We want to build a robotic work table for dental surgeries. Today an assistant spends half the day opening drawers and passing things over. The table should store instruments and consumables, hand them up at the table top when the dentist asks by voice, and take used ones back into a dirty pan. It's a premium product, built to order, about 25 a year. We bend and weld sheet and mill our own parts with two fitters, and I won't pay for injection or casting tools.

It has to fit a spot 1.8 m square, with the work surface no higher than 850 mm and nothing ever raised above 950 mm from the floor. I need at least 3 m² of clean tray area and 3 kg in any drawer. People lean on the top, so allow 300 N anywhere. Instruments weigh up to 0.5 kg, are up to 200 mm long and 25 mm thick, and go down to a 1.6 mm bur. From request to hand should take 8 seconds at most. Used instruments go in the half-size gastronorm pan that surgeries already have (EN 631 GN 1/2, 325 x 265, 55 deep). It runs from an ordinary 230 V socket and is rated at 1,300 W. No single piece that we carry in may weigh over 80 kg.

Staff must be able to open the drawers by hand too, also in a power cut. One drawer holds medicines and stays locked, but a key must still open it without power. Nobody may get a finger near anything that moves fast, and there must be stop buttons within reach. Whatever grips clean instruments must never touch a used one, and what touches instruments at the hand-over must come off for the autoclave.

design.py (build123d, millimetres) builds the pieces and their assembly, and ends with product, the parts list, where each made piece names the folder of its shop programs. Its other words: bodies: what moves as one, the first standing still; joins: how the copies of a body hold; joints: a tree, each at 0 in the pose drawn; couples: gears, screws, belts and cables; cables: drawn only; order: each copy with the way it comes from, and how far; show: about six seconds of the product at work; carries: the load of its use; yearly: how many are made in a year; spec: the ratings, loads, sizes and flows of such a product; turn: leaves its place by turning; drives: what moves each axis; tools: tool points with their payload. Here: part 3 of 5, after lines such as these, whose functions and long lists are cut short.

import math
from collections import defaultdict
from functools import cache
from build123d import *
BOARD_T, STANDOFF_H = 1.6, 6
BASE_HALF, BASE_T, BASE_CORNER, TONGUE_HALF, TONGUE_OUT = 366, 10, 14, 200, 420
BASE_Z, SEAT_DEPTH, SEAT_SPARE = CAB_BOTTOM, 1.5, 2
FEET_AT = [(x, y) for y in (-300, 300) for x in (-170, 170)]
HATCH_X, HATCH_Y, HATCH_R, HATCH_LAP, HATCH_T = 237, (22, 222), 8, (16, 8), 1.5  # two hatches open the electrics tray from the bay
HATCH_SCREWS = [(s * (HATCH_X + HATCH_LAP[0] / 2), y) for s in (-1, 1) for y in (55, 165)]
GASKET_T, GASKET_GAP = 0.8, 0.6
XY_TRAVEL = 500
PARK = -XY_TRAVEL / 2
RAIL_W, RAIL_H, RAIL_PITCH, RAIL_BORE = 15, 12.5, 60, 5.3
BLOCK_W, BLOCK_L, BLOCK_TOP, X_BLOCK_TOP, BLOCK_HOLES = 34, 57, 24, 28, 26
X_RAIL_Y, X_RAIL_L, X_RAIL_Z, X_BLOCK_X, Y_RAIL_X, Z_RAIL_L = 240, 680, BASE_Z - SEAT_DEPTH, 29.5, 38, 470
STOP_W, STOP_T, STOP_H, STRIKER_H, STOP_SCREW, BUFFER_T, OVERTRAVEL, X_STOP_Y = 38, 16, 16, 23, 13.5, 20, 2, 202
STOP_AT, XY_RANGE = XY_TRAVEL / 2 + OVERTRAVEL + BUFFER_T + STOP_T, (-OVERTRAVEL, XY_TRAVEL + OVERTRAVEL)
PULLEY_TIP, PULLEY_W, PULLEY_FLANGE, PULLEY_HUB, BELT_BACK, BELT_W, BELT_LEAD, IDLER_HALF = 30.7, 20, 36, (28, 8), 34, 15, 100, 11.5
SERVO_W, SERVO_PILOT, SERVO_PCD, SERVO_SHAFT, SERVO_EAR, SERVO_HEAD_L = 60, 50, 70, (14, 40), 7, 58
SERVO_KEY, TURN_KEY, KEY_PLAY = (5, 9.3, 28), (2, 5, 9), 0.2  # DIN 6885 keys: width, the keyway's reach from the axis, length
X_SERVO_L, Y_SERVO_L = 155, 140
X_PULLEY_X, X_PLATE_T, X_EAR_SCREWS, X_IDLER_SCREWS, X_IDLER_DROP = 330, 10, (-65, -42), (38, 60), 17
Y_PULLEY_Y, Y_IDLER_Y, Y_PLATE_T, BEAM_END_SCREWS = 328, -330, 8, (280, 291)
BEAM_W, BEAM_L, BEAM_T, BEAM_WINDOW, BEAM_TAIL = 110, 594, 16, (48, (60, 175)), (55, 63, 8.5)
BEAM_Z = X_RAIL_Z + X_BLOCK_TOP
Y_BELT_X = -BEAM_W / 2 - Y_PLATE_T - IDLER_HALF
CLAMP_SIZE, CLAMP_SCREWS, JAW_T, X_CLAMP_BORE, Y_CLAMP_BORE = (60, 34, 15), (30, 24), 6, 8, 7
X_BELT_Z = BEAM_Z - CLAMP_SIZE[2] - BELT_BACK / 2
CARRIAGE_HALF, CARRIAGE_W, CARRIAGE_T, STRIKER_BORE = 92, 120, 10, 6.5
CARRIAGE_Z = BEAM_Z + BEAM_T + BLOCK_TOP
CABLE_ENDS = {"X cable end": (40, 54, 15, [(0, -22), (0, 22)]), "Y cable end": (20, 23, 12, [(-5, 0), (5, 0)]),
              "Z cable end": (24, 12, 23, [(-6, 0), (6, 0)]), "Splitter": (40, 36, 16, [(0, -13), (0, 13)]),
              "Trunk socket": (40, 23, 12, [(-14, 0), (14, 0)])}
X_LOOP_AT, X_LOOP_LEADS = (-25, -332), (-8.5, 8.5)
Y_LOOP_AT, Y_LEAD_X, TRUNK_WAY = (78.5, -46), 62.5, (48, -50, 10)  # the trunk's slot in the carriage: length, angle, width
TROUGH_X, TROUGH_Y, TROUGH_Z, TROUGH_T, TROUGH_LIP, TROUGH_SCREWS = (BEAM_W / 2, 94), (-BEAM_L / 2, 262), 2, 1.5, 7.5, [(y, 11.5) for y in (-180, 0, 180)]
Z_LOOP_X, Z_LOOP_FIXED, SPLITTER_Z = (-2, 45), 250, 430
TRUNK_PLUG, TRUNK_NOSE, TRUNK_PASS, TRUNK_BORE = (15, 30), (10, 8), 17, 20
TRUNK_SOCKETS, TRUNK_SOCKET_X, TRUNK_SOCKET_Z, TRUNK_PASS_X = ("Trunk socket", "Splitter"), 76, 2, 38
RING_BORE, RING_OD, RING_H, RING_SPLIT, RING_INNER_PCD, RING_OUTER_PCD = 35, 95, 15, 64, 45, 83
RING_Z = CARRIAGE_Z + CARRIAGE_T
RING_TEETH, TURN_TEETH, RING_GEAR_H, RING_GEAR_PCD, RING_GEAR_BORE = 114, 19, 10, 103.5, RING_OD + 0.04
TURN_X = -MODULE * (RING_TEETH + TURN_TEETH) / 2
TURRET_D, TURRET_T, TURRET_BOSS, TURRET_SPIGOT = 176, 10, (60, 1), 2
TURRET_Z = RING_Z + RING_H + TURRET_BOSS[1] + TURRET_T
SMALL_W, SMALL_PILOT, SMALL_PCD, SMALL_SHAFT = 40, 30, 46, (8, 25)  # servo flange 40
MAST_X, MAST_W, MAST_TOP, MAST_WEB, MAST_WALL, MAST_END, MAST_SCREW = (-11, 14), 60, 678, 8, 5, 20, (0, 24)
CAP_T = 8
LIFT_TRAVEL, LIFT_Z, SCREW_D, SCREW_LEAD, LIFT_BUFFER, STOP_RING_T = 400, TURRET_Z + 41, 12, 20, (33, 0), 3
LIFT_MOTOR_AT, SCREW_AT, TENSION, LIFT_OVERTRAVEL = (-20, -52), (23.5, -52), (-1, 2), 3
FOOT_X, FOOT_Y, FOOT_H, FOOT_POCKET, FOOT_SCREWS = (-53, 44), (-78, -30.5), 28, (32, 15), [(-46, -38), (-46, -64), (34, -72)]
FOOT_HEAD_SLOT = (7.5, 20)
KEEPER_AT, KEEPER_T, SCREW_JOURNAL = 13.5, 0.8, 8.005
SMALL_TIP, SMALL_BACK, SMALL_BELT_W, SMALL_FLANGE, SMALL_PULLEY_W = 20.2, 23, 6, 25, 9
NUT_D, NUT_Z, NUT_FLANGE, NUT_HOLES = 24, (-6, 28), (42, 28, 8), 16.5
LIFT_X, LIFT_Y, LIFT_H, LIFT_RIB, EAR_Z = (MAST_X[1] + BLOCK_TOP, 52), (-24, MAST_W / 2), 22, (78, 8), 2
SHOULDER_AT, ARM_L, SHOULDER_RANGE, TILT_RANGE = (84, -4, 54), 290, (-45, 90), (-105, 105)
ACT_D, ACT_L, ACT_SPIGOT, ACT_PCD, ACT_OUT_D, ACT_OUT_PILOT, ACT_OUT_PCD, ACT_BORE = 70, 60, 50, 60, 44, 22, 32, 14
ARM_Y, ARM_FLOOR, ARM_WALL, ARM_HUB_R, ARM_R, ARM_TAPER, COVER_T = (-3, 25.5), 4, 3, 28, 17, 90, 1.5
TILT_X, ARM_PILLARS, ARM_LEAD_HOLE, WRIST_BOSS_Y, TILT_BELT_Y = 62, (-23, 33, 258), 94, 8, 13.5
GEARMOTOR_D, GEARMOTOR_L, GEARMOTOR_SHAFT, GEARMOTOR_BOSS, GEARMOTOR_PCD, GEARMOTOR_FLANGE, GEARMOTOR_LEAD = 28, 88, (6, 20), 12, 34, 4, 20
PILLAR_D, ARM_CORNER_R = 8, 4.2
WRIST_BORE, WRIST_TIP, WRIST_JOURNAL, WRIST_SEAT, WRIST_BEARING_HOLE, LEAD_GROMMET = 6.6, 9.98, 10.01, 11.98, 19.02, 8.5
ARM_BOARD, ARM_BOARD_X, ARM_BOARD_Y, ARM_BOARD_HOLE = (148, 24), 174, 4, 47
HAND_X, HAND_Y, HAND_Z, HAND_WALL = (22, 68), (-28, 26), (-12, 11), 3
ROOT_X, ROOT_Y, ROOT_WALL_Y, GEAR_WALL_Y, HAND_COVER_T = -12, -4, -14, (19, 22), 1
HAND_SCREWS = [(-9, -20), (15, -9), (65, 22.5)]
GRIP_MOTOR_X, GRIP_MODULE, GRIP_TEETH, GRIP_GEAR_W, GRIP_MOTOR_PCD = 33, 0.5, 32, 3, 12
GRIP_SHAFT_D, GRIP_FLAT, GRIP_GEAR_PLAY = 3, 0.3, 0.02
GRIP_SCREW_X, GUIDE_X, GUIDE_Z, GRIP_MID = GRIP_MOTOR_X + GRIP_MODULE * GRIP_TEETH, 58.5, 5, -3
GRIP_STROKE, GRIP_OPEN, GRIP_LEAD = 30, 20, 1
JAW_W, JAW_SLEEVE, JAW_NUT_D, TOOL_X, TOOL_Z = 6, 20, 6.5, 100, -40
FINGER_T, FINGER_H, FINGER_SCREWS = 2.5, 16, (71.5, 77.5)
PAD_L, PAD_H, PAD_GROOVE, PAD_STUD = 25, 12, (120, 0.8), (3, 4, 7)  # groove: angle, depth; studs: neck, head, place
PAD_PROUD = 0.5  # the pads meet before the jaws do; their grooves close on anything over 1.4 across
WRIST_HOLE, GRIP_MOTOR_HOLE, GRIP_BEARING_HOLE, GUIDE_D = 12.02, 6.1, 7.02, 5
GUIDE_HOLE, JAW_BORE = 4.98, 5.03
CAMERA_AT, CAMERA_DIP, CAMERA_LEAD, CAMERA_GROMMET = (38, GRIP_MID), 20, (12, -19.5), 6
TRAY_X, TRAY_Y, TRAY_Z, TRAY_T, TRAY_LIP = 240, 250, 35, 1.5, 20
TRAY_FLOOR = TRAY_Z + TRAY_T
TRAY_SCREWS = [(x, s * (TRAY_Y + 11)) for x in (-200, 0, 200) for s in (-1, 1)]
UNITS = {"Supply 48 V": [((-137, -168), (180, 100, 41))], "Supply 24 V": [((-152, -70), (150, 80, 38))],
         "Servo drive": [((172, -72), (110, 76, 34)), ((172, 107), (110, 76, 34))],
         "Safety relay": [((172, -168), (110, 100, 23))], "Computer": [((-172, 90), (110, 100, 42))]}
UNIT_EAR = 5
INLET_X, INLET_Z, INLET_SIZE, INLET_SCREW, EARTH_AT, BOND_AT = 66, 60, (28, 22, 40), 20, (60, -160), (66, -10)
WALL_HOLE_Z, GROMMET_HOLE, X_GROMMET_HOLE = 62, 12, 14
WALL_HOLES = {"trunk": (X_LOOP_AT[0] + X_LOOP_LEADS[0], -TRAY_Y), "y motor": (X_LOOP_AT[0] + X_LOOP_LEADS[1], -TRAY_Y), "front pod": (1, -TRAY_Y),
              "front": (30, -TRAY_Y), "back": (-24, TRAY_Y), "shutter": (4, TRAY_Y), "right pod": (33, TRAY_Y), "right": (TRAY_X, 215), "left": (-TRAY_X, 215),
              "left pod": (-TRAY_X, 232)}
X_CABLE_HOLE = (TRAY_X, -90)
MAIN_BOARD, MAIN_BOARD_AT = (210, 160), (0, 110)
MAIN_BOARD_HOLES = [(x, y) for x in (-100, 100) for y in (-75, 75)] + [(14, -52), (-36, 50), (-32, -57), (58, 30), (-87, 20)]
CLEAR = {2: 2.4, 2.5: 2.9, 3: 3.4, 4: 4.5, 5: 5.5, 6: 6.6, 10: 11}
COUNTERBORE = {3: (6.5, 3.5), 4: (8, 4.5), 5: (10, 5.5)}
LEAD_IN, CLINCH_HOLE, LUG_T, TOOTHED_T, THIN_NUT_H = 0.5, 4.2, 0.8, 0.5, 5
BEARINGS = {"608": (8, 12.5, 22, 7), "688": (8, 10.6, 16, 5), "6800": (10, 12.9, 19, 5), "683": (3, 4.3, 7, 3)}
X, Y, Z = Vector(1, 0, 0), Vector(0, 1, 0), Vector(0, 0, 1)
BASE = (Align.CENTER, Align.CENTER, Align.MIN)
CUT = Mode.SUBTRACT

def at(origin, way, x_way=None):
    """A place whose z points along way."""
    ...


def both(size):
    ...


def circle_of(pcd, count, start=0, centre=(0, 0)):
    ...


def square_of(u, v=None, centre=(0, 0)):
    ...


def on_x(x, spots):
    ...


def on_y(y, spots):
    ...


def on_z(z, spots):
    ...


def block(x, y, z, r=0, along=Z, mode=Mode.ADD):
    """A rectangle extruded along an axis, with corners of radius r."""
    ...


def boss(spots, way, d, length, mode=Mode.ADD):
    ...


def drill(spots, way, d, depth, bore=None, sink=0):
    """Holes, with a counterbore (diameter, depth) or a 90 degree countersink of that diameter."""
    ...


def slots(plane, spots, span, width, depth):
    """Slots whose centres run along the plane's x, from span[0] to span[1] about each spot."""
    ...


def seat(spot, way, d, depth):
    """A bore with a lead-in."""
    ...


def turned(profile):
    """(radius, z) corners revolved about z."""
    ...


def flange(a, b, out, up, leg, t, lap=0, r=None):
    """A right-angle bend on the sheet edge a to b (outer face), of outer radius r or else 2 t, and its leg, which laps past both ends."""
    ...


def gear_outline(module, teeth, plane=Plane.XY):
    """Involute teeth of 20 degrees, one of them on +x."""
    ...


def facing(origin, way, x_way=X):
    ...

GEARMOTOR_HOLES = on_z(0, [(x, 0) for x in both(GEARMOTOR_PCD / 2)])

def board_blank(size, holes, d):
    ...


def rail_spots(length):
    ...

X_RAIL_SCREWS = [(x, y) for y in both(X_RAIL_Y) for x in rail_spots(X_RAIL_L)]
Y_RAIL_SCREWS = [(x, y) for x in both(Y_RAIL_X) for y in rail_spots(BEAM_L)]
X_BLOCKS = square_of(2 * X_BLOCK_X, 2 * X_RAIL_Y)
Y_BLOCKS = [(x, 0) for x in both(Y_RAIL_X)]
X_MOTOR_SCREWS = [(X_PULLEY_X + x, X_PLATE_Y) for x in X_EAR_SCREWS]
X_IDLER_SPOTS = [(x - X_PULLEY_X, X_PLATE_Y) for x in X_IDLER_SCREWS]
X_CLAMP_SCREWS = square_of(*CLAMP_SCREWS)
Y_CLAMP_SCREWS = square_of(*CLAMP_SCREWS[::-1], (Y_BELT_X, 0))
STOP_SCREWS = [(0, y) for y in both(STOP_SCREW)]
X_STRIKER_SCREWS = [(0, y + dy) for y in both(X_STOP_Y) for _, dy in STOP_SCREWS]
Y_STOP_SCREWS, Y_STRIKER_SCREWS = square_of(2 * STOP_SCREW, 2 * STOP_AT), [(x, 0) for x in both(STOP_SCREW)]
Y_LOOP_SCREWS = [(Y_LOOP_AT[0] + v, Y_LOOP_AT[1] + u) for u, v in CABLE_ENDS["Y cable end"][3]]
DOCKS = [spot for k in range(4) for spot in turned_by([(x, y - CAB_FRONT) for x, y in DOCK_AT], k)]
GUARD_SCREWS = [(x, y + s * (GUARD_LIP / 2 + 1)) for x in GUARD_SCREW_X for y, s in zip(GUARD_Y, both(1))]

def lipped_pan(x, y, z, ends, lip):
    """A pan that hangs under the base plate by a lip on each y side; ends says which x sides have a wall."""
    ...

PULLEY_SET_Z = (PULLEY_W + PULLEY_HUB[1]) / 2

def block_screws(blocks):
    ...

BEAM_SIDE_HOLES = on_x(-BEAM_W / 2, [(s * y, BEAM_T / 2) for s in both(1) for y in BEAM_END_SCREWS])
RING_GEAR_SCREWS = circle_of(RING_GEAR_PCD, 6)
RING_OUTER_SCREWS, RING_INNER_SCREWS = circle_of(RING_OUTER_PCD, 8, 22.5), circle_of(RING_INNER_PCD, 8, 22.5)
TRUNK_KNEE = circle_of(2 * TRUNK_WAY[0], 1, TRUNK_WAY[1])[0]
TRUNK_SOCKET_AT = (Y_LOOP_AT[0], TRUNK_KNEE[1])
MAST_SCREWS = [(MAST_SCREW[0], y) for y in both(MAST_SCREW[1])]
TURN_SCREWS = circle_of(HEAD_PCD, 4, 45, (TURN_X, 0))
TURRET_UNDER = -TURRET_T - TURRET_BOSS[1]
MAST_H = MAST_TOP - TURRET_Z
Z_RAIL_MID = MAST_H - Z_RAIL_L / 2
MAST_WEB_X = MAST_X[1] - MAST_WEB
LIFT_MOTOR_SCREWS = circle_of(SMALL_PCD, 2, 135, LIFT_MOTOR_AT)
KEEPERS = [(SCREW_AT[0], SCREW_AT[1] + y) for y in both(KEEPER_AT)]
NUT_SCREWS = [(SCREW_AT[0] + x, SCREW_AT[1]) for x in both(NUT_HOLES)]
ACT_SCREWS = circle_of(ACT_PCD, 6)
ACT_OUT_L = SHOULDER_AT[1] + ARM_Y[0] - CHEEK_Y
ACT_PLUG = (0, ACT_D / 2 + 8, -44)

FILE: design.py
def make_shoulder_case():
    """Hollow-shaft actuator: its mounting face is z = 0, +y points down."""
    r = ACT_D / 2
    with BuildPart() as p:
        turned([(ACT_BORE / 2, -ACT_L), (r - 2, -ACT_L), (r, 2 - ACT_L), (r, 0), (ACT_SPIGOT / 2 - 0.02, 0), (ACT_SPIGOT / 2 - 0.02, 3),
                (ACT_OUT_D / 2 + 0.2, 3), (ACT_OUT_D / 2 + 0.2, -8), (ACT_BORE / 2, -8)])
        boss([ACT_PLUG], -Y, 11, 10)
        drill(on_z(0, ACT_SCREWS), -Z, 3, 9)
    return p.part


ACT_OUT_SCREWS = circle_of(ACT_OUT_PCD, 6, 30)


def make_shoulder_output():
    r, pilot = ACT_OUT_D / 2, ACT_OUT_PILOT / 2 - 0.02
    with BuildPart() as p:
        turned([(ACT_BORE / 2, -7.8), (r, -7.8), (r, ACT_OUT_L), (pilot, ACT_OUT_L), (pilot, ACT_OUT_L + 2), (ACT_BORE / 2, ACT_OUT_L + 2)])
        drill(on_z(ACT_OUT_L, ACT_OUT_SCREWS), -Z, 3, 9)
    return p.part

# ================================================================ arm and hand
def arm_outline(y, inset=0, end=None):
    """Hub, taper and slim forearm, seen along the shoulder's axis; with an inset it is the hollow, which may end short."""
    hub, r, length = ARM_HUB_R - inset, ARM_R - inset, ARM_L
    lean = math.asin((ARM_HUB_R - ARM_R) / ARM_TAPER)
    tangent = (hub * math.sin(lean), hub * math.cos(lean))
    knee = tangent[0] + (tangent[1] - r) / math.tan(lean)
    with BuildSketch(facing((0, y, 0), Y)) as outline:
        with BuildLine():
            ThreePointArc(tangent, (-hub, 0), (tangent[0], -tangent[1]))
            for s in both(1):
                FilletPolyline((tangent[0], s * tangent[1]), (knee, s * r), (length, s * r), radius=200)
            ThreePointArc((length, r), (length + r, 0), (length, -r))
        make_face()
        if inset:
            with Locations(*COVER_SCREWS):
                Circle(PILLAR_D / 2, mode=CUT)
            fillet(outline.vertices().filter_by(lambda v: v.X < ARM_PILLARS[0] and abs(v.Y) > 1), ARM_CORNER_R)
        if end:
            with Locations((end, -r)):
                Rectangle(length, 2 * r, align=Align.MIN, mode=CUT)
            fillet(outline.vertices().group_by(Axis.X)[-1], ARM_CORNER_R)
    return outline.sketch


ARM_FLOOR_Y, WRIST_BOSS_X = ARM_Y[0] + ARM_FLOOR, ARM_L - 14
ARM_BOARD_SCREWS = [(ARM_BOARD_X + x, 0) for x in both(ARM_BOARD_HOLE)]
COVER_SCREWS = [(x, 0) for x in ARM_PILLARS]


def make_arm():
    """A hollow link, open to +y: the tilt belt, the arm board and the leads lie in it."""
    y0, y1 = ARM_Y
    with BuildPart() as p:
        extrude(arm_outline(y0), y1 - y0)
        extrude(arm_outline(WRIST_BOSS_Y, ARM_WALL), y1 - WRIST_BOSS_Y, mode=CUT)
        extrude(arm_outline(ARM_FLOOR_Y, ARM_WALL, WRIST_BOSS_X), y1 - ARM_FLOOR_Y, mode=CUT)
        boss(on_y(ARM_FLOOR_Y, ARM_BOARD_SCREWS), Y, 6, ARM_BOARD_Y - ARM_FLOOR_Y)
        drill([(0, y0, 0)], Y, ACT_OUT_PILOT, ARM_FLOOR)
        drill(on_y(y0, ACT_OUT_SCREWS), Y, CLEAR[3], ARM_FLOOR)
        slots(facing((TILT_X, y0, 0), Y), [(0, 0)], TENSION, GEARMOTOR_BOSS + 0.1, ARM_FLOOR)
        slots(facing((TILT_X, y0, 0), Y), [(x, 0) for x, _, _ in GEARMOTOR_HOLES], TENSION, CLEAR[3], ARM_FLOOR)
        drill([(ARM_LEAD_HOLE, y0, 0)], Y, LEAD_GROMMET, ARM_FLOOR)
        drill([(ARM_L, y0, 0)], Y, 17, 2)
        seat((ARM_L, WRIST_BOSS_Y, 0), -Y, WRIST_BEARING_HOLE, 10)
        drill(on_y(y1, COVER_SCREWS), -Y, 3, 10)
        drill(on_y(ARM_BOARD_Y, ARM_BOARD_SCREWS), -Y, 2.5, ARM_BOARD_Y - y0)
    return p.part


def make_arm_cover():
    with BuildPart() as p:
        extrude(arm_outline(0), COVER_T)
        drill(on_y(0, COVER_SCREWS), Y, CLEAR[3], COVER_T)
    return p.part


def make_arm_board():
    with BuildPart() as p:
        board_blank(ARM_BOARD, [(x, 0) for x in both(ARM_BOARD_HOLE)], 2.7)
    return p.part


WRIST_END, WRIST_SHOULDER = TILT_BELT_Y + SMALL_PULLEY_W / 2, WRIST_BOSS_Y - 10


def make_wrist_shaft():
    """Hollow for the hand's leads; its z is the arm's y. Flats take the hand's set screw and the pulley."""
    bore, tip, journal, hub = (d / 2 for d in (WRIST_BORE, WRIST_TIP, WRIST_JOURNAL, WRIST_SEAT))
    with BuildPart() as p:
        turned([(bore, ROOT_WALL_Y), (hub - LEAD_IN, ROOT_WALL_Y), (hub, ROOT_WALL_Y + LEAD_IN), (hub, WRIST_SHOULDER), (journal, WRIST_SHOULDER),
                (journal, WRIST_BOSS_Y), (tip, WRIST_BOSS_Y + 1), (tip, WRIST_END - 0.3), (tip - 0.3, WRIST_END), (bore, WRIST_END)])
        block((4.5, 6), both(6), (WRIST_BOSS_Y, WRIST_END), mode=CUT)
        block((5.3, 6), both(6), (ROOT_WALL_Y, ROOT_Y - 2), mode=CUT)
    return p.part


GUIDE_SPOTS = [(GUIDE_X, z) for z in both(GUIDE_Z)]
GRIP_MOTOR_SCREWS = [(GRIP_MOTOR_X, z) for z in both(GRIP_MOTOR_PCD / 2)]
HAND_SET_Y = (ROOT_WALL_Y + ROOT_Y) / 2 - 1
RECESS_X, ROOM_X = (HAND_X[0] + 1.5, GUIDE_X + 4), ROOT_X + 5.5


def make_hand():
    """Root and head in one; the jaws run in the head, their gears in a recess in its side."""
    (x0, x1), (y0, y1), (z0, z1), (g0, g1) = HAND_X, HAND_Y, HAND_Z, GEAR_WALL_Y
    inner = y0 + HAND_WALL
    with BuildPart() as p:
        with BuildSketch(Plane.XY.offset(z0)) as outline:
            Polygon((ROOT_X, y0), (x1, y0), (x1, y1), (x0, y1), (x0, ROOT_Y), (ROOT_X, ROOT_Y), align=None)
            fillet(outline.vertices().filter_by(lambda v: v.X < x1 and v.Y < y1), 3.2)
        extrude(amount=z1 - z0)
        with BuildSketch(Plane.XY.offset(z0 + 2)) as room:
            Polygon((ROOM_X, inner), (x1 + 8, inner), (x1 + 8, g0), (x0 + 2, g0), (x0 + 2, ROOT_WALL_Y), (ROOM_X, ROOT_WALL_Y), align=None)
            fillet(room.vertices().filter_by(lambda v: v.Y < g0), 3.2)
            with Locations((x0 + 4.8, g0 - 2.2)):
                Circle(3.2)  # corner relief for the motor
        extrude(amount=z1 - z0, mode=CUT)
        block(RECESS_X, (g1, y1), (z0 + 2, z1 + 5), r=3.2, along=Y, mode=CUT)
        drill([(0, ROOT_Y, 0)], -Y, WRIST_HOLE, ROOT_Y - ROOT_WALL_Y + 4)
        drill([(ROOT_X, HAND_SET_Y, 0)], X, 3, -ROOT_X)
        drill([(GRIP_MOTOR_X, g1, 0)], -Y, GRIP_MOTOR_HOLE, g1 - g0)
        drill(on_y(g1, GRIP_MOTOR_SCREWS), -Y, CLEAR[2], g1 - g0, sink=4.6)
        drill([(GRIP_SCREW_X, g1, 0)], -Y, GRIP_BEARING_HOLE, g1 - y0)
        drill(on_y(g1, GUIDE_SPOTS), -Y, GUIDE_HOLE, g1 - y0)
        drill(on_z(z1, HAND_SCREWS), -Z, 2, 7)
        drill([(*CAMERA_LEAD, z0)], Z, CAMERA_GROMMET, 2)
    return p.part


def make_hand_cover():
    """Covers the head and, folded down, the gears. Its underside is z = 0."""
    (x0, x1), (y0, y1), t = HAND_X, HAND_Y, HAND_COVER_T
    with BuildPart() as p:
        with BuildSketch() as outline:
            Polygon((ROOT_X, y0), (x1, y0), (x1, y1), (x0, y1), (x0, ROOT_Y), (ROOT_X, ROOT_Y), align=None)
            fillet(outline.vertices().filter_by(lambda v: v.X < x1 and v.Y < y1), 3.2)
        extrude(amount=t)
        flange((x0, y1, t), (x1, y1, t), Y, -Z, HAND_Z[1] - HAND_Z[0] + t, t)
        drill(on_z(0, HAND_SCREWS), Z, CLEAR[2], t)
    return p.part


def make_camera():
    """Hangs under the hand by its face z = 0, and looks down between the fingertips."""
    dip = math.radians(CAMERA_DIP)
    with BuildPart() as p:
        block(both(8), both(7), (-12, 0), r=2, along=X)
        boss([(5, 0, -5.5)], Vector(math.cos(dip), 0, -math.sin(dip)), 9, 8)
    return p.part


GRIP_MOTOR_L = 30


def make_grip_motor():
    with BuildPart() as p:
        turned([(0, -GRIP_MOTOR_L), (8, -GRIP_MOTOR_L), (8, 0), (3, 0), (3, 1.5), (0, 1.5)])
        drill([(0, 0, 1.5)], -Z, 3.1, 8)
        drill([(x, 0, 0) for x in both(GRIP_MOTOR_PCD / 2)], -Z, 2, 4)
    return p.part


def make_grip_gear():
    with BuildPart() as p:
        extrude(gear_outline(GRIP_MODULE, GRIP_TEETH), GRIP_GEAR_W, dir=Z)
        with BuildSketch():
            Circle(GRIP_SHAFT_D / 2 + GRIP_GEAR_PLAY)
            with Locations((GRIP_SHAFT_D - GRIP_FLAT + GRIP_GEAR_PLAY, 0)):
                Rectangle(GRIP_SHAFT_D, GRIP_SHAFT_D, mode=CUT)
        extrude(amount=GRIP_GEAR_W, mode=CUT)
    return p.part


def make_grip_screw():
    """Right-hand thread on one half, left-hand on the other; its z is the hand's y."""
    y0, y1 = HAND_Y[0] + HAND_WALL, GEAR_WALL_Y[0]
    with BuildPart() as p:
        turned([(0, HAND_Y[0]), (1.5, HAND_Y[0]), (1.5, y0), (2, y0), (2, y1), (1.5, y1), (1.5, HAND_Y[1] - 0.5), (0, HAND_Y[1] - 0.5)])
        block((GRIP_SHAFT_D / 2 - GRIP_FLAT, 2), both(2), (GEAR_WALL_Y[1] + 0.5, HAND_Y[1]), mode=CUT)
    return p.part


def make_grip_nut():
    with BuildPart() as p:
        turned([(2.03, 0), (JAW_NUT_D / 2 - 0.015, 0), (JAW_NUT_D / 2 - 0.015, JAW_W), (2.03, JAW_W)])
    return p.part


FINGER_SPOTS = [(x, 0) for x in FINGER_SCREWS]
FINGER_ROOT, FINGER_KNEE = FINGER_SCREWS[0] - 3, FINGER_SCREWS[1] + 5


def make_jaw():
    """y = 0 is its inner face; a long sleeve runs on its guide pin, and the other jaw's passes through its notch."""
    lug, top, neck, low, end = 4.8, GUIDE_Z + 4, GUIDE_Z - 4, -FINGER_H / 2, FINGER_SCREWS[1] + 3.5
    with BuildPart() as p:
        with BuildSketch(Plane.ZX) as outline:
            Polygon((-lug, GRIP_SCREW_X - lug), (top, GRIP_SCREW_X - lug), (top, end), (low, end), (low, GUIDE_X + lug), (neck, GUIDE_X + lug),
                    (neck, GRIP_SCREW_X + lug), (-lug, GRIP_SCREW_X + lug), align=None)
            fillet(outline.vertices().filter_by(lambda v: v.Y < GRIP_SCREW_X or 0 < v.X < top), 3.2)
        extrude(amount=JAW_W)
        block((GUIDE_X - 4, GUIDE_X + 4), (JAW_W - JAW_SLEEVE, 0), (GUIDE_Z - 4, GUIDE_Z + 4))
        drill([(GRIP_SCREW_X, JAW_W, 0)], -Y, JAW_NUT_D, JAW_W)
        drill([(GUIDE_X, JAW_W, GUIDE_Z)], -Y, JAW_BORE, JAW_SLEEVE)
        drill(on_y(JAW_W, FINGER_SPOTS), -Y, 2.5, JAW_W)
    return p.part


def make_finger():
    """Cranked, so that a level hand reaches into a drawer that lies close under the glass."""
    h, x0, x1, top, low = FINGER_H / 2, TOOL_X - PAD_L / 2, TOOL_X + PAD_L / 2, TOOL_Z + PAD_H / 2, TOOL_Z - PAD_H / 2
    with BuildPart() as p:
        with BuildSketch(Plane.XZ) as outline:
            Polygon((FINGER_ROOT, -h), (x0, top), (x0, low), (x1, low), (x1, top), (FINGER_KNEE, h), (FINGER_ROOT, h), align=None)
            fillet(outline.vertices(), 2)
        extrude(amount=-FINGER_T)
        drill(on_y(0, FINGER_SPOTS), Y, CLEAR[2.5], FINGER_T)
        drill([(TOOL_X + x, 0, TOOL_Z) for x in both(PAD_STUD[2])], Y, PAD_STUD[0], FINGER_T)
    return p.part


def make_finger_pad():
    """A shallow V along x holds the instrument in line; two studs button it to its finger, and it pulls off for the autoclave."""
    (angle, depth), (neck, head, place), back = PAD_GROOVE, PAD_STUD, JAW_W + FINGER_T
    face, mouth = -PAD_PROUD, depth * math.tan(math.radians(angle / 2))
    with BuildPart() as p:
        with BuildSketch(Plane.YZ):
            Polygon((face, -PAD_H / 2), (JAW_W, -PAD_H / 2), (JAW_W, PAD_H / 2), (face, PAD_H / 2), (face, mouth), (face + depth, 0), (face, -mouth), align=None)
        extrude(amount=PAD_L / 2, both=True)
        boss([(x, JAW_W, 0) for x in both(place)], Y, neck, FINGER_T)
        with Locations(*[at((x, back, 0), Y) for x in both(place)]):
            Cone(head / 2, neck / 2 - 0.3, 1.3, align=BASE)
    return p.part


# ================================================================ electrics
def unit_ears(size, centre=(0, 0)):
    return [(centre[0] + x, centre[1]) for x in both(size[0] / 2 + UNIT_EAR)]


def wall_way(spot):
    """The way out of the tray at a hole in its wall."""
    return X * math.copysign(1, spot[0]) if abs(spot[0]) == TRAY_X else Y * math.copysign(1, spot[1])


MAIN_BOARD_SCREWS = [(MAIN_BOARD_AT[0] + x, MAIN_BOARD_AT[1] + y) for x, y in MAIN_BOARD_HOLES]
UNIT_SCREWS = [spot for units in UNITS.values() for centre, size in units for spot in unit_ears(size, centre)]
INLET_SCREWS = [(INLET_X + x, INLET_Z) for x in both(INLET_SCREW)]


def make_tray():
    top, t = BASE_Z - BASE_T, TRAY_T
    with BuildPart() as p:
        lipped_pan(both(TRAY_X), both(TRAY_Y), TRAY_Z, (True, True), TRAY_LIP)
        block(both(TRAY_X), both(BELT_W), (X_BELT_Z - BELT_BACK / 2 - 5, top + 5), r=3, along=X, mode=CUT)
        for spot in WALL_HOLES.values():
            drill([(*spot, WALL_HOLE_Z)], -wall_way(spot), GROMMET_HOLE, t)
        drill([(*X_CABLE_HOLE, WALL_HOLE_Z)], -X, X_GROMMET_HOLE, t)
        w, h, _ = INLET_SIZE
        block((INLET_X - w / 2 - 0.3, INLET_X + w / 2 + 0.3), (-TRAY_Y, t - TRAY_Y), (INLET_Z - h / 2 - 0.3, INLET_Z + h / 2 + 0.3), r=1, along=Y, mode=CUT)
        drill(on_y(-TRAY_Y, INLET_SCREWS), Y, CLINCH_HOLE, t)
        drill(on_z(top, TRAY_SCREWS), -Z, CLEAR[4], t)
        drill(on_z(TRAY_Z, UNIT_SCREWS + MAIN_BOARD_SCREWS), Z, CLINCH_HOLE, t)
        drill(on_z(TRAY_Z, [EARTH_AT]), Z, 4, t)
        with BuildSketch(Plane.XY.offset(TRAY_Z)):
            with Locations((-135, 190), (150, 195), (30, -70)):
                with GridLocations(12, 1, 6, 1):
                    SlotOverall(60, 5, rotation=90)  # vents
        extrude(amount=t, mode=CUT)
    return p.part


def make_unit(name):
    """A cased supply, drive, relay or computer with two fixing ears."""
    size = w, d, h = UNITS[name][0][1]
    with BuildPart() as p:
        block(both(w / 2), both(d / 2), (0, h), r=2)
        block(both(w / 2 + 2 * UNIT_EAR), both(8), (0, 1.5), r=2)
        drill(on_z(0, unit_ears(size)), Z, CLEAR[3], 1.5)
        with BuildSketch(Plane.XY.offset(h)):
            with GridLocations(10, 1, int(w // 10) - 3, 1):
                Rectangle(4, d - 24)
        extrude(amount=-2, mode=CUT)
    return p.part


def make_inlet():
    """IEC 60320 C14 with filter; the wall's outer face is y = 0."""
    w, h, d = INLET_SIZE
    with BuildPart() as p:
        block(both(w / 2), (0, d), both(h / 2), r=1.5, along=Y)
        block(both(INLET_SCREW + 5), (-3, 0), both(h / 2 + 2), r=4, along=Y)
        block(both(12.2), (-3, 12), both(8.2), r=2, along=Y, mode=CUT)
        drill(on_y(0, [(x, 0) for x in both(INLET_SCREW)]), -Y, CLEAR[3], 3)
    return p.part


def make_cord_connector():
    """IEC 60320 C13."""
    with BuildPart() as p:
        block(both(12.2), (-3, 12), both(8.2), r=2, along=Y)
        block(both(14), (-35, -3), both(10), r=4, along=Y)
        boss([(0, -35, 0)], -Y, 10, 15)
    return p.part


def make_mains_plug():
    with BuildPart() as p:
        turned([(0, 0), (5, 0), (6, 18), (18, 30), (18, 50), (0, 50)])
        boss([(x, 0, 50) for x in both(9.5)], Z, 4.8, 19)
    return p.part


def make_grommet(hole, wall):
    r, bore, barb = hole / 2, hole / 2 - 2, 0.6
    with BuildPart() as p:
        turned([(bore, 1.5), (r + 1.5, 1.5), (r + 1.5, 0), (r, 0), (r, -wall), (r + barb, -wall), (r - 0.4, -wall - 1.5), (bore, -wall - 1.5)])
    return p.part


def make_earth_lug():
    with BuildPart() as p:
        Cylinder(4.5, LUG_T, align=BASE)
        block((3, 16), both(2), (0, LUG_T))
        block((9, 16), both(2), (0, 4))
        Cylinder(2.15, LUG_T, align=BASE, mode=CUT)
    return p.part


def make_main_board():
    with BuildPart() as p:
        board_blank(MAIN_BOARD, MAIN_BOARD_HOLES, 3.2)
    return p.part


# ================================================================ standard parts
STANDARD = {"Cap": "ISO4762", "Button": "ISO7380", "Countersunk": "ISO10642", "Set": "ISO4026"}
HEADS = {"Cap": {2: (3.8, 2, 1.5), 2.5: (4.5, 2.5, 2), 3: (5.5, 3, 2.5), 4: (7, 4, 3), 5: (8.5, 5, 4), 6: (10, 6, 5)},
         "Button": {2.5: (4.7, 1.4, 1.5), 3: (5.7, 1.65, 2), 4: (7.6, 2.2, 2.5), 5: (9.5, 2.75, 3), 6: (10.5, 3.3, 4)},
         "Countersunk": {2: (4.48, 1.24, 1.3), 4: (8.96, 2.48, 2.5)}, "Set": {3: (3, 0, 1.5), 4: (4, 0, 2)}}


def make_screw(kind, d, length):
    (head, h, key), r, tip = HEADS[kind][d], d / 2, 0.12 * d
    crown = {"Cap": [(r, 0), (head / 2, 0), (head / 2, 0.9 * h), (0.45 * head, h), (0, h)],
             "Button": [(r, 0), (head / 2, 0), (head / 2, 0.15 * h), (0.4 * head, 0.65 * h), (0.22 * head, h), (0, h)],
             "Countersunk": [(r, -h), (head / 2, 0), (0, 0)], "Set": [(r, 0), (0, 0)]}[kind]
    top = crown[-1][1]
    with BuildPart() as p:
        turned([(0, -length), (r - tip, -length), (r, tip - length)] + crown)
        with BuildSketch(Plane.XY.offset(top)):
            RegularPolygon(key / 2, 6, major_radius=False)
        extrude(amount=-0.55 * (h or d), mode=CUT)
    return p.part


def make_sleeve(bore, outside, length):
    with BuildPart() as p:
        turned([(bore / 2, 0), (outside / 2, 0), (outside / 2, length), (bore / 2, length)])
    return p.part


def make_inner_ring(number):
    bore, split, _, w = BEARINGS[number]
    return make_sleeve(bore, split, w)


def make_outer_ring(number):
    _, split, outside, w = BEARINGS[number]
    return make_sleeve(split + 0.4, outside, w)


def make_pin(d, length):
    with BuildPart() as p:
        Cylinder(d / 2, abs(length), align=BASE if length > 0 else (Align.CENTER, Align.CENTER, Align.MAX))
        chamfer(p.edges().filter_by(GeomType.CIRCLE), 0.1 * d)
    return p.part


def make_nut(d, across, h, collar=0):
    with BuildPart() as p:
        with BuildSketch():
            RegularPolygon(across / 2, 6, major_radius=False)
        extrude(amount=h)
        if collar:
            boss([(0, 0, h)], Z, across - 1, collar)
        drill([(0, 0, 0)], Z, d, h + collar)
    return p.part


def make_clinch_nut():
    d, hole, across, h = 3, CLINCH_HOLE, 6.3, 1.5
    with BuildPart() as p:
        turned([(d / 2, -0.9), (hole / 2, -0.9), (hole / 2, 0), (across / 2, 0), (across / 2, h), (d / 2, h)])
    return p.part


def make_insert():
    with BuildPart() as p:
        turned([(1.5, -5), (2, -5), (2, 0), (1.5, 0)])
    return p.part


# ================================================================ layout
HERE = Location()
places, bodies = defaultdict(list), defaultdict(list, frame=[])
joins, order, joints, couples, drives, cables = [], [], [], [], [], []


class Stage:
    """Where pieces are fitted: a frame of reference, the body that they ride on, and the list of steps."""

    def __init__(self, frame=HERE, body="frame", steps=order):
        self.frame, self.body, self.steps = frame, body, steps

    def at(self, where=HERE, body=None):
        return Stage(self.frame * where, body or self.body, self.steps)

    def aside(self, name):
        """A stage whose pieces are put together on the bench."""
        group = Stage(self.frame, self.body, [])
        group.name = "@" + name
        self.steps.append({"group": name, "steps": group.steps})
        return group

    def spot(self, point=(0, 0, 0)):
        return [round(v, 4) + 0 for v in (self.frame * Pos(*point)).position]

    def way(self, way):
        return [round(v, 5) + 0 for v in (self.frame * Pos(*way)).position - self.frame.position]

    def place(self, piece, where=HERE, body=None):
        places[piece].append(self.frame * where)
        copy = f"{piece}-{len(places[piece])}"
        bodies[body or self.body].append(copy)
        return copy

    def bring(self, copies, way=None, travel=30, path=None):
        step = {"put": copies}
        if path:
            step["path"] = [self.way(move) for move in path]
        elif way:
            step.update({"from": self.way(way), "travel": travel})
        self.steps.append(step)

    def fit(self, piece, where=HERE, way=None, travel=30, body=None, path=None, **joined):
        copy = self.place(piece, where, body)
        self.bring([copy], way, travel, path)
        joins.extend([copy, other, how] for how, others in joined.items() for other in others)
        return copy

    def fit_all(self, piece, wheres, way, travel=30, **joined):
        copies = [self.place(piece, where) for where in wheres]
        self.bring(copies, way, travel)
        joins.extend([copy, other, how] for copy in copies for how, others in joined.items() for other in others)
        return copies

    def screws(self, kind, d, length, spots, way, travel=None, path=None):
        """Screws whose heads bear at the spots, driven along way."""
        self.bring([self.place(f"{kind} screw M{d}x{length}", at(spot, -way)) for spot in spots], -way, travel or length + 2, path)

    def belt(self, piece, where):
        copy = self.place(piece, where)
        self.steps.append({"put": [copy], "in_place": "wound"})
        return copy

    def joint(self, name, kind, moves, point, axis, span=None, **more):
        joints.append({"name": name, "type": kind, "on": self.body, "moves": moves, "at": self.spot(point), "axis": self.way(axis),
                       **({"range": list(span)} if span else {}), **more})

    def run(self, d, *corners):
        """A cable's way over this stage's body, its corners bent to a little over three diameters."""
        corners = [Vector(corner) for corner in corners]
        ways = [(b - a).normalized() for a, b in zip(corners, corners[1:])]
        points = [(corners[0], ways[0])]
        for corner, before, after in zip(corners[1:], ways, ways[1:]):
            reach = CABLE_BEND * d * math.tan(math.radians(before.get_angle(after)) / 2)
            points += [(corner - before * reach, before), (corner + after * reach, after)]
        points.append((corners[-1], ways[-1]))
        points = [(p, way) for (p, way), (q, _) in zip(points, points[1:]) if (q - p).length > 0.5] + points[-1:]
        return [[self.body, self.spot(p), self.way(way)] for p, way in points]


def cable(d, *runs, finish="black rubber"):
    cables.append({"d": d, "finish": finish, "through": [point for run in runs for point in run]})


def drive(joint, by, rated, peak, speed, **more):
    drives.append({"joint": joint, "by": by, "rated": rated, "peak": peak, "speed": speed, **more})


def couple(follows, driver, between, **more):
    couples.append({"follows": follows, "drive": driver, "between": between, **more})


def bearing(stage, number, where, way, travel, inner_body, outer_on, inner_on, how="press"):
    outer, inner = stage.place(f"Bearing {number} outer ring", where), stage.place(f"Bearing {number} inner ring", where, inner_body)
    stage.bring([outer, inner], way, travel)
    joins.extend([[outer, outer_on, how]] + [[inner, shaft, how] for shaft in inner_on])
    return inner


CABLE_BEND = 3.1
floor_level = Stage()
CLEAR_OF_WALLS = {"x": XY_TRAVEL / 2, "y": XY_TRAVEL / 2}
PICKER_AWAY = {"front": {"y": XY_TRAVEL}, "right": {"turn": 90}, "back": {}, "left": {"turn": 90, "x": XY_TRAVEL}}


# ---------------------------------------------------------------- base plate and electrics
EARTH_LUG_Z = (TRAY_FLOOR, TRAY_FLOOR + LUG_T + TOOTHED_T + 3.2)


def lay_out_foot(s, name, spot, under):
    """The foot is screwed into the face at that height, levelled, and locked by its nut."""
    g = s.aside(name)
    g.fit("Levelling foot", Pos(*spot))
    g.fit("Foot nut", Pos(*spot, under - THIN_NUT_H), Z, BASE_Z)
    s.bring([g.name], -Z, BASE_Z)


def lay_out_stops(s, wheres):
    for place in wheres:
        stop = s.at(place)
        block = stop.fit("End stop", way=Z)
        stop.screws("Cap", 5, 20, on_z(STOP_H - COUNTERBORE[5][1], STOP_SCREWS), -Z)
        stop.fit("Stop buffer", way=Z, glue=[block])


def lay_out_cable_end(s, name, place, screw_l):
    _, _, h, screws = CABLE_ENDS[name]
    end = s.at(place)
    copy = end.fit(name, way=Z)
    end.screws("Cap", 3, screw_l, on_z(h - COUNTERBORE[3][1], screws), -Z)
    return copy


def lay_out_base(s):
    s.fit("Base plate", Pos(0, 0, BASE_Z))
    for k, spot in enumerate(FEET_AT, 1):
        lay_out_foot(s, f"foot {k}", spot, BASE_Z - BASE_T)
    bond = s.at(at((*BOND_AT, BASE_Z - BASE_T), -Z, -Y))
    bond.fit("Toothed washer", way=Z)
    bond.fit("Earth lug", Pos(0, 0, TOOTHED_T), Z)
    bond.screws("Button", 4, 10, [(0, 0, TOOTHED_T + LUG_T)], -Z)
    for y in both(X_RAIL_Y):
        s.fit("X rail", Pos(0, y, X_RAIL_Z), Z)
    s.screws("Cap", 4, 14, on_z(X_RAIL_Z + RAIL_H - RAIL_BORE, X_RAIL_SCREWS), -Z)
    for x in both(X_BLOCK_X)[::-1]:
        s.at(body="beam").fit_all("Tall rail block", [Pos(PARK + x, y, X_RAIL_Z) for y in both(X_RAIL_Y)], -X, 170)
    lay_out_stops(s, [at((side * STOP_AT, y, BASE_Z), Z, X * -side) for side in both(1) for y in both(X_STOP_Y)])
    lay_out_cable_end(s, "X cable end", Pos(*X_LOOP_AT, BASE_Z), 20)
    s.fit_all("Dock shim", [Pos(*spot, BASE_Z - SEAT_DEPTH) for spot in DOCKS], Z)  # each chosen to fill its gap, with the plate level

    tray = s.aside("tray")
    shell = tray.fit("Tray")
    tray.fit_all("Standoff", [Pos(*spot, TRAY_Z) for spot in MAIN_BOARD_SCREWS], -Z, 10, press=[shell])
    tray.fit("Earth stud", Pos(*EARTH_AT, TRAY_Z), -Z, 15, press=[shell])
    tray.fit_all("Clinch nut", [at((*spot, TRAY_Z), -Z) for spot in UNIT_SCREWS], -Z, 10, press=[shell])
    tray.fit_all("Clinch nut", [at(spot, Y) for spot in on_y(TRAY_T - TRAY_Y, INLET_SCREWS)], Y, 10, press=[shell])
    for z, way in zip(EARTH_LUG_Z, (-Y, Y)):  # the inlet's earth has its own nut; the base plate's bond lies above it
        tray.fit("Earth lug", at((*EARTH_AT, z), Z, way), Z, 70)
        tray.fit("Toothed washer", Pos(*EARTH_AT, z + LUG_T), Z, 70)
        tray.fit("Earth nut", Pos(*EARTH_AT, z + LUG_T + TOOTHED_T), Z, 70)
    for piece, spot in [("Grommet", spot) for spot in WALL_HOLES.values()] + [("Servo grommet", X_CABLE_HOLE)]:
        tray.fit(piece, at((*spot, WALL_HOLE_Z), wall_way(spot)), wall_way(spot), 10, snap=[shell])
    tray.fit("Inlet", Pos(INLET_X, -TRAY_Y, INLET_Z), -Y, 50)
    tray.screws("Button", 3, 6, on_y(-TRAY_Y - 3, INLET_SCREWS), Y)
    tray.fit("Controller board", Pos(*MAIN_BOARD_AT, TRAY_Z + STANDOFF_H), Z, 70)
    tray.screws("Button", 3, 6, on_z(TRAY_Z + STANDOFF_H + BOARD_T, MAIN_BOARD_SCREWS), -Z)
    for name, units in UNITS.items():
        tray.fit_all(name, [Pos(*centre, TRAY_FLOOR) for centre, _ in units], Z, 70)
    tray.screws("Button", 3, 5, on_z(TRAY_FLOOR + 1.5, UNIT_SCREWS), -Z)
    s.bring([tray.name], -Z, 60)
    s.screws("Button", 4, 10, on_z(BASE_Z - BASE_T - TRAY_T, TRAY_SCREWS), Z)
    for half_turns in range(2):
        top = s.at(Rot(0, 0, 180 * half_turns) * Pos(0, 0, BASE_Z))
        g = top.aside(f"hatch {half_turns + 1}")
        hatch = g.fit("Hatch", Pos(0, 0, GASKET_GAP))
        g.fit("Hatch gasket", Pos(0, 0, GASKET_GAP - GASKET_T), -Z, glue=[hatch])
        top.bring([g.name], path=[(0, 0, 0.5), (0, -10, 0), (0, 0, 40)])
        top.screws("Button", 4, 10, on_z(GASKET_GAP + HATCH_T, HATCH_SCREWS), -Z)


def belt_drive(s, axis, plate_place, servo_turn, plate_t, screw_l):
    """A servo with its plate and pulley, put together aside."""
    g = s.aside(f"{axis} drive")
    plate, rotor = g.at(plate_place), f"{axis} motor"
    plate.fit(f"{axis.upper()} motor plate")
    motor = plate.at(at((0, 0, plate_t), -Z, X * servo_turn))
    by = [motor.place(f"{axis.upper()} servo"), motor.place(f"{axis.upper()} servo shaft", body=rotor)]
    motor.bring(by, -Z, 40)
    motor.screws("Cap", 5, screw_l, on_z(-SERVO_EAR, circle_of(SERVO_PCD, 4, 45)), Z, X_SERVO_L + screw_l)
    wheel = motor.at(Pos(0, 0, plate_t + IDLER_HALF), rotor)
    pulley = wheel.fit("Drive pulley", way=Z)
    wheel.screws("Set", 4, 6, [(SERVO_KEY[1] - KEY_PLAY + 6, 0, PULLEY_SET_Z)], -X)
    motor.joint(rotor, "hinge", rotor, (0, 0, 0), Z)
    return g.name, by, pulley


def belt_idler(s, axis, plate_place):
    g = s.aside(f"{axis} idler")
    plate = g.at(plate_place)
    plate.fit(f"{axis.upper()} idler plate")
    centre = Pos(0, 0, -IDLER_HALF)
    wheel = plate.place("Idler wheel", centre, f"{axis} idler")
    plate.bring([wheel, plate.place("Idler sleeve", centre)], -Z)
    plate.screws("Button", 6, 45 if axis == "x" else 30, [(0, 0, -2 * IDLER_HALF)], Z)
    if axis == "x":
        plate.fit("Axle washer", Pos(0, 0, X_PLATE_T), Z)
        plate.fit("Axle nut", Pos(0, 0, X_PLATE_T + 1.6), Z)
    plate.joint(f"{axis} idler", "hinge", f"{axis} idler", (0, 0, -IDLER_HALF), -Z)
    return g.name, wheel


BELT_T = (BELT_BACK - PULLEY_TIP) / 2
CLAMP_DROP = CLAMP_SIZE[2] + BELT_T

def lay_out_gantry(s):
    name, by, pulley = belt_drive(s, "x", at((X_PULLEY_X, -IDLER_HALF, X_BELT_Z), -Y, X), 1, X_PLATE_T, 16)
    s.bring([name], -Z, 70)
    s.screws("Button", 5, 20, on_z(BASE_Z, X_MOTOR_SCREWS), -Z)
    name, idler = belt_idler(s, "x", at((-X_PULLEY_X, -IDLER_HALF, X_BELT_Z), -Y, X))
    s.bring([name], -Z, 50)
    s.screws("Button", 5, 20, on_z(BASE_Z, X_IDLER_SPOTS), -Z)
    belt = s.belt("X belt", at((-X_PULLEY_X, 0, X_BELT_Z), -Y, X))
    for half_turns in range(2):
        end = s.at(Rot(0, 0, 180 * half_turns))
        end.fit("Belt guard", way=-Z, travel=35)
        end.screws("Button", 4, 10, on_z(BASE_Z - BASE_T - TRAY_T, GUARD_SCREWS), Z)
    beam = s.at(Pos(PARK, 0, BEAM_Z), "beam")
    beam.fit("Clamp jaw", Pos(0, 0, -CLAMP_DROP), path=[(0, 26, 0), (0, 0, 30)])
    clamp = beam.fit("Clamp block", way=Z)
    g = beam.aside("beam")
    g.fit("Beam")
    g.fit_all("Striker", [Pos(0, y, 0) for y in both(X_STOP_Y)], -Z)
    g.screws("Cap", 5, 20, on_z(BEAM_T - COUNTERBORE[5][1], X_STRIKER_SCREWS), -Z)
    trough = g.aside("trough")
    pan = trough.fit("Cable trough")
    trough.fit_all("Clinch nut", [at((*spot, TROUGH_Z), -Z) for spot in Y_LOOP_SCREWS], -Z, 10, press=[pan])
    g.bring([trough.name], X)
    g.screws("Button", 3, 8, on_x(TROUGH_X[0] + TROUGH_T, TROUGH_SCREWS), -X)
    lay_out_cable_end(g, "Y cable end", at((*Y_LOOP_AT, TROUGH_Z + TROUGH_T), Z, Y), 12)
    beam.bring([g.name], Z)
    beam.screws("Cap", 4, 16, on_z(BEAM_T - 6, block_screws(X_BLOCKS)), -Z)
    beam.screws("Cap", 4, 30, on_z(BEAM_T - X_CLAMP_BORE, X_CLAMP_SCREWS), -Z)
    s.joint("x", "slide", "beam", (PARK, X_RAIL_Y, X_RAIL_Z + RAIL_H), X, XY_RANGE, after={"turn": 90})
    couple("x motor", "x", [pulley, clamp], belt=belt, ratio=360 / BELT_LEAD)
    couple("x idler", "x motor", [idler, pulley], belt=belt)
    drive("x", by, 75, 240, 2200)

    for x in both(Y_RAIL_X):
        beam.fit("Y rail", at((x, 0, BEAM_T), Z, Y), Z)
    beam.screws("Cap", 4, 16, on_z(BEAM_T + RAIL_H - RAIL_BORE, Y_RAIL_SCREWS), -Z)
    beam.at(body="carriage").fit_all("Rail block", [at((x, PARK, BEAM_T), Z, Y) for x, _ in Y_BLOCKS], -Y, 90)
    lay_out_cable_end(beam, "X cable end", Pos(*X_LOOP_AT, BEAM_TAIL[2]), 20)
    lay_out_stops(beam, [at((0, side * STOP_AT, BEAM_T), Z, Y * -side) for side in both(1)])
    face = -BEAM_W / 2 - Y_PLATE_T
    name, by, pulley = belt_drive(beam, "y", at((face, Y_PULLEY_Y, BEAM_T / 2), X, -Y), 1, Y_PLATE_T, 14)
    beam.bring([name], Y, 90)
    name, idler = belt_idler(beam, "y", at((face, Y_IDLER_Y, BEAM_T / 2), X, Y))
    beam.bring([name], -X)
    beam.fit_all("Plate washer", [at((face, y, z), -X) for _, y, z in BEAM_SIDE_HOLES], -X)
    beam.screws("Cap", 5, 20, [(face - 1, y, z) for _, y, z in BEAM_SIDE_HOLES], X)
    belt = beam.belt("Y belt", at((Y_BELT_X, Y_IDLER_Y, BEAM_T / 2), X, Y))
    carriage = beam.at(Pos(0, PARK, CARRIAGE_Z - BEAM_Z), "carriage")
    carriage.fit("Clamp jaw", at((Y_BELT_X, 0, -CLAMP_DROP), Z, Y), -X, 50)
    clamp = carriage.fit("Clamp block", at((Y_BELT_X, 0, 0), Z, Y), Z)
    g = carriage.aside("carriage")
    g.fit("Carriage")
    g.fit("Striker", Rot(0, 0, 90), -Z)
    g.screws("Cap", 5, 12, on_z(CARRIAGE_T - STRIKER_BORE, Y_STRIKER_SCREWS), -Z)
    socket = lay_out_cable_end(g, "Trunk socket", at((*TRUNK_SOCKET_AT, 0), -Z, Y), 16)
    g.fit("Trunk plug", at((TRUNK_SOCKET_X, TRUNK_KNEE[1], TRUNK_SOCKET_Z), X), path=[(-TRUNK_NOSE[1], 0, 0), (0, 0, 30)], press=[socket])
    carriage.bring([g.name], Z)
    carriage.screws("Cap", 4, 10, on_z(CARRIAGE_T - 5.5, block_screws(Y_BLOCKS)), -Z)
    carriage.screws("Cap", 4, 25, on_z(CARRIAGE_T - Y_CLAMP_BORE, Y_CLAMP_SCREWS), -Z)
    beam.joint("y", "slide", "carriage", (Y_RAIL_X, PARK, BEAM_T + RAIL_H), Y, XY_RANGE)
    couple("y motor", "y", [pulley, clamp], belt=belt, ratio=360 / BELT_LEAD)
    couple("y idler", "y motor", [idler, pulley], belt=belt)
    drive("y", by, 38, 115, 2200)
    return beam, carriage


# ---------------------------------------------------------------- turret, lift, arm and hand
TRUNK_TOP = (MAST_WEB_X - CABLE_ENDS["Splitter"][2] / 2, 0, SPLITTER_Z - CABLE_ENDS["Splitter"][0] / 2)


def lay_out_turret(s):
    """The stage's origin is on the floor under the turret's axis. Ring gear and turret are lowered over the trunk's upper plug."""
    gear = s.fit("Ring gear", Pos(0, 0, RING_Z), Z)
    s.screws("Cap", 3, 16, on_z(RING_Z + RING_GEAR_H, RING_GEAR_SCREWS), -Z)
    turret = s.at(Pos(0, 0, TURRET_Z), "turret")
    g = turret.aside("turret")
    g.fit("Turret plate")
    g.fit("Mast", way=Z)
    g.screws("Cap", 5, 16, on_z(TURRET_UNDER + COUNTERBORE[5][1], MAST_SCREWS), Z)
    splitter = lay_out_cable_end(g, "Splitter", at((MAST_WEB_X, 0, SPLITTER_Z), -X, Z), 20)
    motor = g.at(at((TURN_X, 0, 0), -Z, -X))
    by = [motor.place("Turn servo"), motor.place("Turn servo shaft", body="turn motor")]
    motor.bring(by, -Z)
    g.screws("Cap", 3, 14, on_z(3.5 - TURRET_T, TURN_SCREWS), Z)
    pinion = g.fit("Turn pinion", at((TURN_X, 0, -SMALL_SHAFT[1]), Z, -X), -Z, body="turn motor", glue=by[1:])
    ring = Pos(0, 0, RING_Z - TURRET_Z)
    g.bring([g.place("Roller ring inner", ring), g.place("Roller ring outer", ring, "carriage")], -Z)
    g.screws("Cap", 4, 20, on_z(RING_Z - TURRET_Z + COUNTERBORE[4][1], RING_INNER_SCREWS), Z)
    turret.bring([g.name], Z, 40)
    s.screws("Cap", 4, 20, on_z(RING_Z + RING_H - COUNTERBORE[4][1], RING_OUTER_SCREWS), -Z)
    turret.fit("Trunk plug", Pos(*TRUNK_TOP), path=[(0, 0, -TRUNK_NOSE[1] - 2), (-30, 0, 0)], press=[splitter])
    s.joint("turn", "hinge", "turret", (0, 0, RING_Z + RING_H / 2), Z, both(180), after={**CLEAR_OF_WALLS, "shoulder": SHOULDER_RANGE[1]})
    turret.joint("turn motor", "hinge", "turn motor", (TURN_X, 0, 0), Z)
    couple("turn motor", "turn", [pinion, gear], ratio=RING_TEETH / TURN_TEETH)
    drive("turn", by, 8.5, 25, 360)
    return turret


def lay_out_lift(turret):
    turret.fit("Z rail", at((MAST_X[1], 0, Z_RAIL_MID), X, Z), X)
    turret.screws("Cap", 4, 14, [(MAST_X[1] + RAIL_H - RAIL_BORE, 0, Z_RAIL_MID + z) for z in rail_spots(Z_RAIL_L)], -X)
    lift = turret.at(Pos(0, 0, LIFT_Z - TURRET_Z), "lift carriage")
    turret.fit("Buffer", Pos(*LIFT_BUFFER), Z, Z_RAIL_L)
    lift.fit("Rail block", at((MAST_X[1], 0, 0), X, Z), Z, Z_RAIL_L)

    g = turret.aside("lift drive")
    foot = g.fit("Lift foot")
    screw_top = g.at(Pos(*SCREW_AT, FOOT_H))
    ring = bearing(screw_top, "608", Pos(0, 0, -7), Z, 10, "lift screw", foot, [])
    g.fit_all("Keeper", [Pos(*spot, FOOT_H) for spot in KEEPERS], Z)
    g.screws("Button", 2.5, 6, on_z(FOOT_H + KEEPER_T, KEEPERS), -Z)
    spindle = screw_top.aside("ball screw")
    carriage = Stage(lift.frame, lift.body, spindle.steps)
    screw, nut = spindle.place("Ball screw", body="lift screw"), carriage.place("Ball nut", Pos(*SCREW_AT, 0))
    spindle.bring([screw, nut])
    carriage.fit("Lift carriage", way=Z, travel=Z_RAIL_L)
    carriage.screws("Cap", 4, 16, on_z(NUT_Z[0], NUT_SCREWS), Z)
    g.bring([spindle.name], Z)
    joins.append([ring, screw, "press"])
    motor = g.at(at((*LIFT_MOTOR_AT, FOOT_H), -Z, X))
    by = [motor.place("Lift servo"), motor.place("Lift servo shaft", body="lift motor")]
    motor.bring(by, -Z)
    belt_z = FOOT_H - SMALL_SHAFT[1] + SMALL_PULLEY_W / 2
    pulleys = [g.fit(piece, Pos(*spot, belt_z), -Z, body=body, glue=[shaft])
               for piece, spot, body, shaft in (("Screw pulley", SCREW_AT, "lift screw", screw), ("Lift pulley", LIFT_MOTOR_AT, "lift motor", by[1]))]
    belt = g.belt("Lift belt", Pos(*LIFT_MOTOR_AT, belt_z))
    g.screws("Cap", 4, 14, on_z(FOOT_HEAD_SLOT[1], LIFT_MOTOR_SCREWS), Z, FOOT_H + 14)
    turret.bring([g.name], path=[(4, 0, 0), (0, 0, Z_RAIL_L + 20)])
    turret.screws("Cap", 4, 30, on_z(FOOT_H - 5, FOOT_SCREWS), -Z)
    lift.screws("Cap", 4, 16, on_x(LIFT_X[1] - COUNTERBORE[4][1], square_of(BLOCK_HOLES)), -X)
    g = turret.aside("mast cap")
    cap = g.fit("Mast cap", Pos(0, 0, MAST_H))
    g.fit("Stop ring", Pos(*SCREW_AT, MAST_H - STOP_RING_T), -Z, glue=[cap])
    turret.bring([g.name], Z)
    turret.screws("Cap", 5, 14, on_z(MAST_H + CAP_T - 5, MAST_SCREWS), -Z)
    bearing(turret, "688", Pos(*SCREW_AT, MAST_H + CAP_T - 6), Z, 10, "lift screw", cap, [screw])
    for stage, x, z in zip((turret, lift), Z_LOOP_X, (Z_LOOP_FIXED, 0)):
        lay_out_cable_end(stage, "Z cable end", at((x, MAST_W / 2, z), Y, Z), 25)
    turret.joint("lift", "slide", "lift carriage", (MAST_X[1] + RAIL_H, 0, LIFT_Z - TURRET_Z), Z, (0, LIFT_TRAVEL + LIFT_OVERTRAVEL))
    turret.joint("lift screw", "hinge", "lift screw", (*SCREW_AT, FOOT_H), Z)
    turret.joint("lift motor", "hinge", "lift motor", (*LIFT_MOTOR_AT, FOOT_H), Z)
    couple("lift screw", "lift", [screw, nut], ratio=-360 / SCREW_LEAD, unit=True)
    couple("lift motor", "lift screw", pulleys[::-1], belt=belt)
    drive("lift", by, 85, 250, 1000, brake=True)
    return lift


def lay_out_hand(s):
    g = s.aside("hand")
    housing = g.fit("Hand")
    g.fit("Hand grommet", at((*CAMERA_LEAD, HAND_Z[0]), -Z), -Z, 10, snap=[housing])
    motor = g.at(at((GRIP_MOTOR_X, GEAR_WALL_Y[0], 0), Y, Z))
    by = [motor.place("Grip motor"), motor.place("Grip motor shaft", Rot(0, 0, 90), "grip motor")]
    g.bring(by, path=[(0, -8, 0), (0, 0, 30)])
    g.screws("Countersunk", 2, 6, on_y(GEAR_WALL_Y[1], GRIP_MOTOR_SCREWS), -Y)
    apart = GRIP_OPEN / 2 + PAD_PROUD
    sides = [g.at(Pos(0, GRIP_MID + apart, 0), "jaw"), g.at(Pos(0, GRIP_MID - apart, 0) * Rot(180, 0, 0), "other jaw")]
    jaws = [side.fit("Jaw", way=X, travel=40) for side in sides]
    g.fit_all("Guide pin", [at(spot, Y) for spot in on_y(HAND_Y[0], GUIDE_SPOTS)], Y, 60, press=[housing])
    half_tooth = 180 / GRIP_TEETH
    axis = g.at(at((GRIP_SCREW_X, 0, 0), Y, X) * Rot(0, 0, half_tooth))
    screw = axis.place("Grip screw", body="grip screw")
    nuts = [side.place("Grip nut", at((GRIP_SCREW_X, 0, 0), Y)) for side in sides]
    g.bring([screw] + nuts, Y, 60)
    joins.extend([nut, jaw, "glue"] for nut, jaw in zip(nuts, jaws))
    for y, way in ((HAND_Y[0], -Z), (GEAR_WALL_Y[0], Z)):
        bearing(axis, "683", Pos(0, 0, y), way, 10, "grip screw", housing, [screw], "glue")
    gear_y = GEAR_WALL_Y[1] + 0.5
    gears = [g.fit("Grip gear", at((x, gear_y, 0), Y, X) * Rot(0, 0, phase), Y, 10, body, glue=[shaft])
             for x, phase, body, shaft in ((GRIP_MOTOR_X, 0, "grip motor", by[1]), (GRIP_SCREW_X, half_tooth, "grip screw", screw))]
    for side, way in zip(sides, (1, -1)):
        middle = GRIP_MID + way * (apart + JAW_W + FINGER_T / 2)
        finger = g.fit("Finger", Pos(0, middle - FINGER_T / 2, 0), X, body=side.body)
        side.screws("Button", 2.5, 8, on_y(JAW_W + FINGER_T, FINGER_SPOTS), -Y)
        side.fit("Finger pad", Pos(TOOL_X, 0, way * TOOL_Z), path=[(0, -5, 0), (40, 0, 0)], snap=[finger])
    g.fit("Hand cover", Pos(0, 0, HAND_Z[1]), Z)
    g.screws("Cap", 2, 6, on_z(HAND_Z[1] + HAND_COVER_T, HAND_SCREWS), -Z)
    g.fit("Camera", Pos(*CAMERA_AT, HAND_Z[0]), -Z, glue=[housing])
    s.bring([g.name], -Y, 40)
    s.screws("Set", 3, 6, [(-5.3 - 6, HAND_SET_Y, 0)], X)
    stroke = (-apart, (GRIP_STROKE - GRIP_OPEN) / 2)
    s.joint("grip", "slide", "jaw", (GUIDE_X, GRIP_MID + apart, GUIDE_Z), Y, stroke)
    s.joint("other jaw", "slide", "other jaw", (GUIDE_X, GRIP_MID - apart, -GUIDE_Z), -Y, stroke)
    s.joint("grip screw", "hinge", "grip screw", (GRIP_SCREW_X, GEAR_WALL_Y[0], 0), Y)
    s.joint("grip motor", "hinge", "grip motor", (GRIP_MOTOR_X, GEAR_WALL_Y[0], 0), Y)
    couple("grip screw", "grip", [screw, nuts[0]], ratio=-360 / GRIP_LEAD, unit=True)
    couple("other jaw", "grip screw", [nuts[1], screw], ratio=-GRIP_LEAD / 360, unit=True)
    couple("grip motor", "grip screw", gears, ratio=-1)
    drive("grip", by, 9, 20, 30)
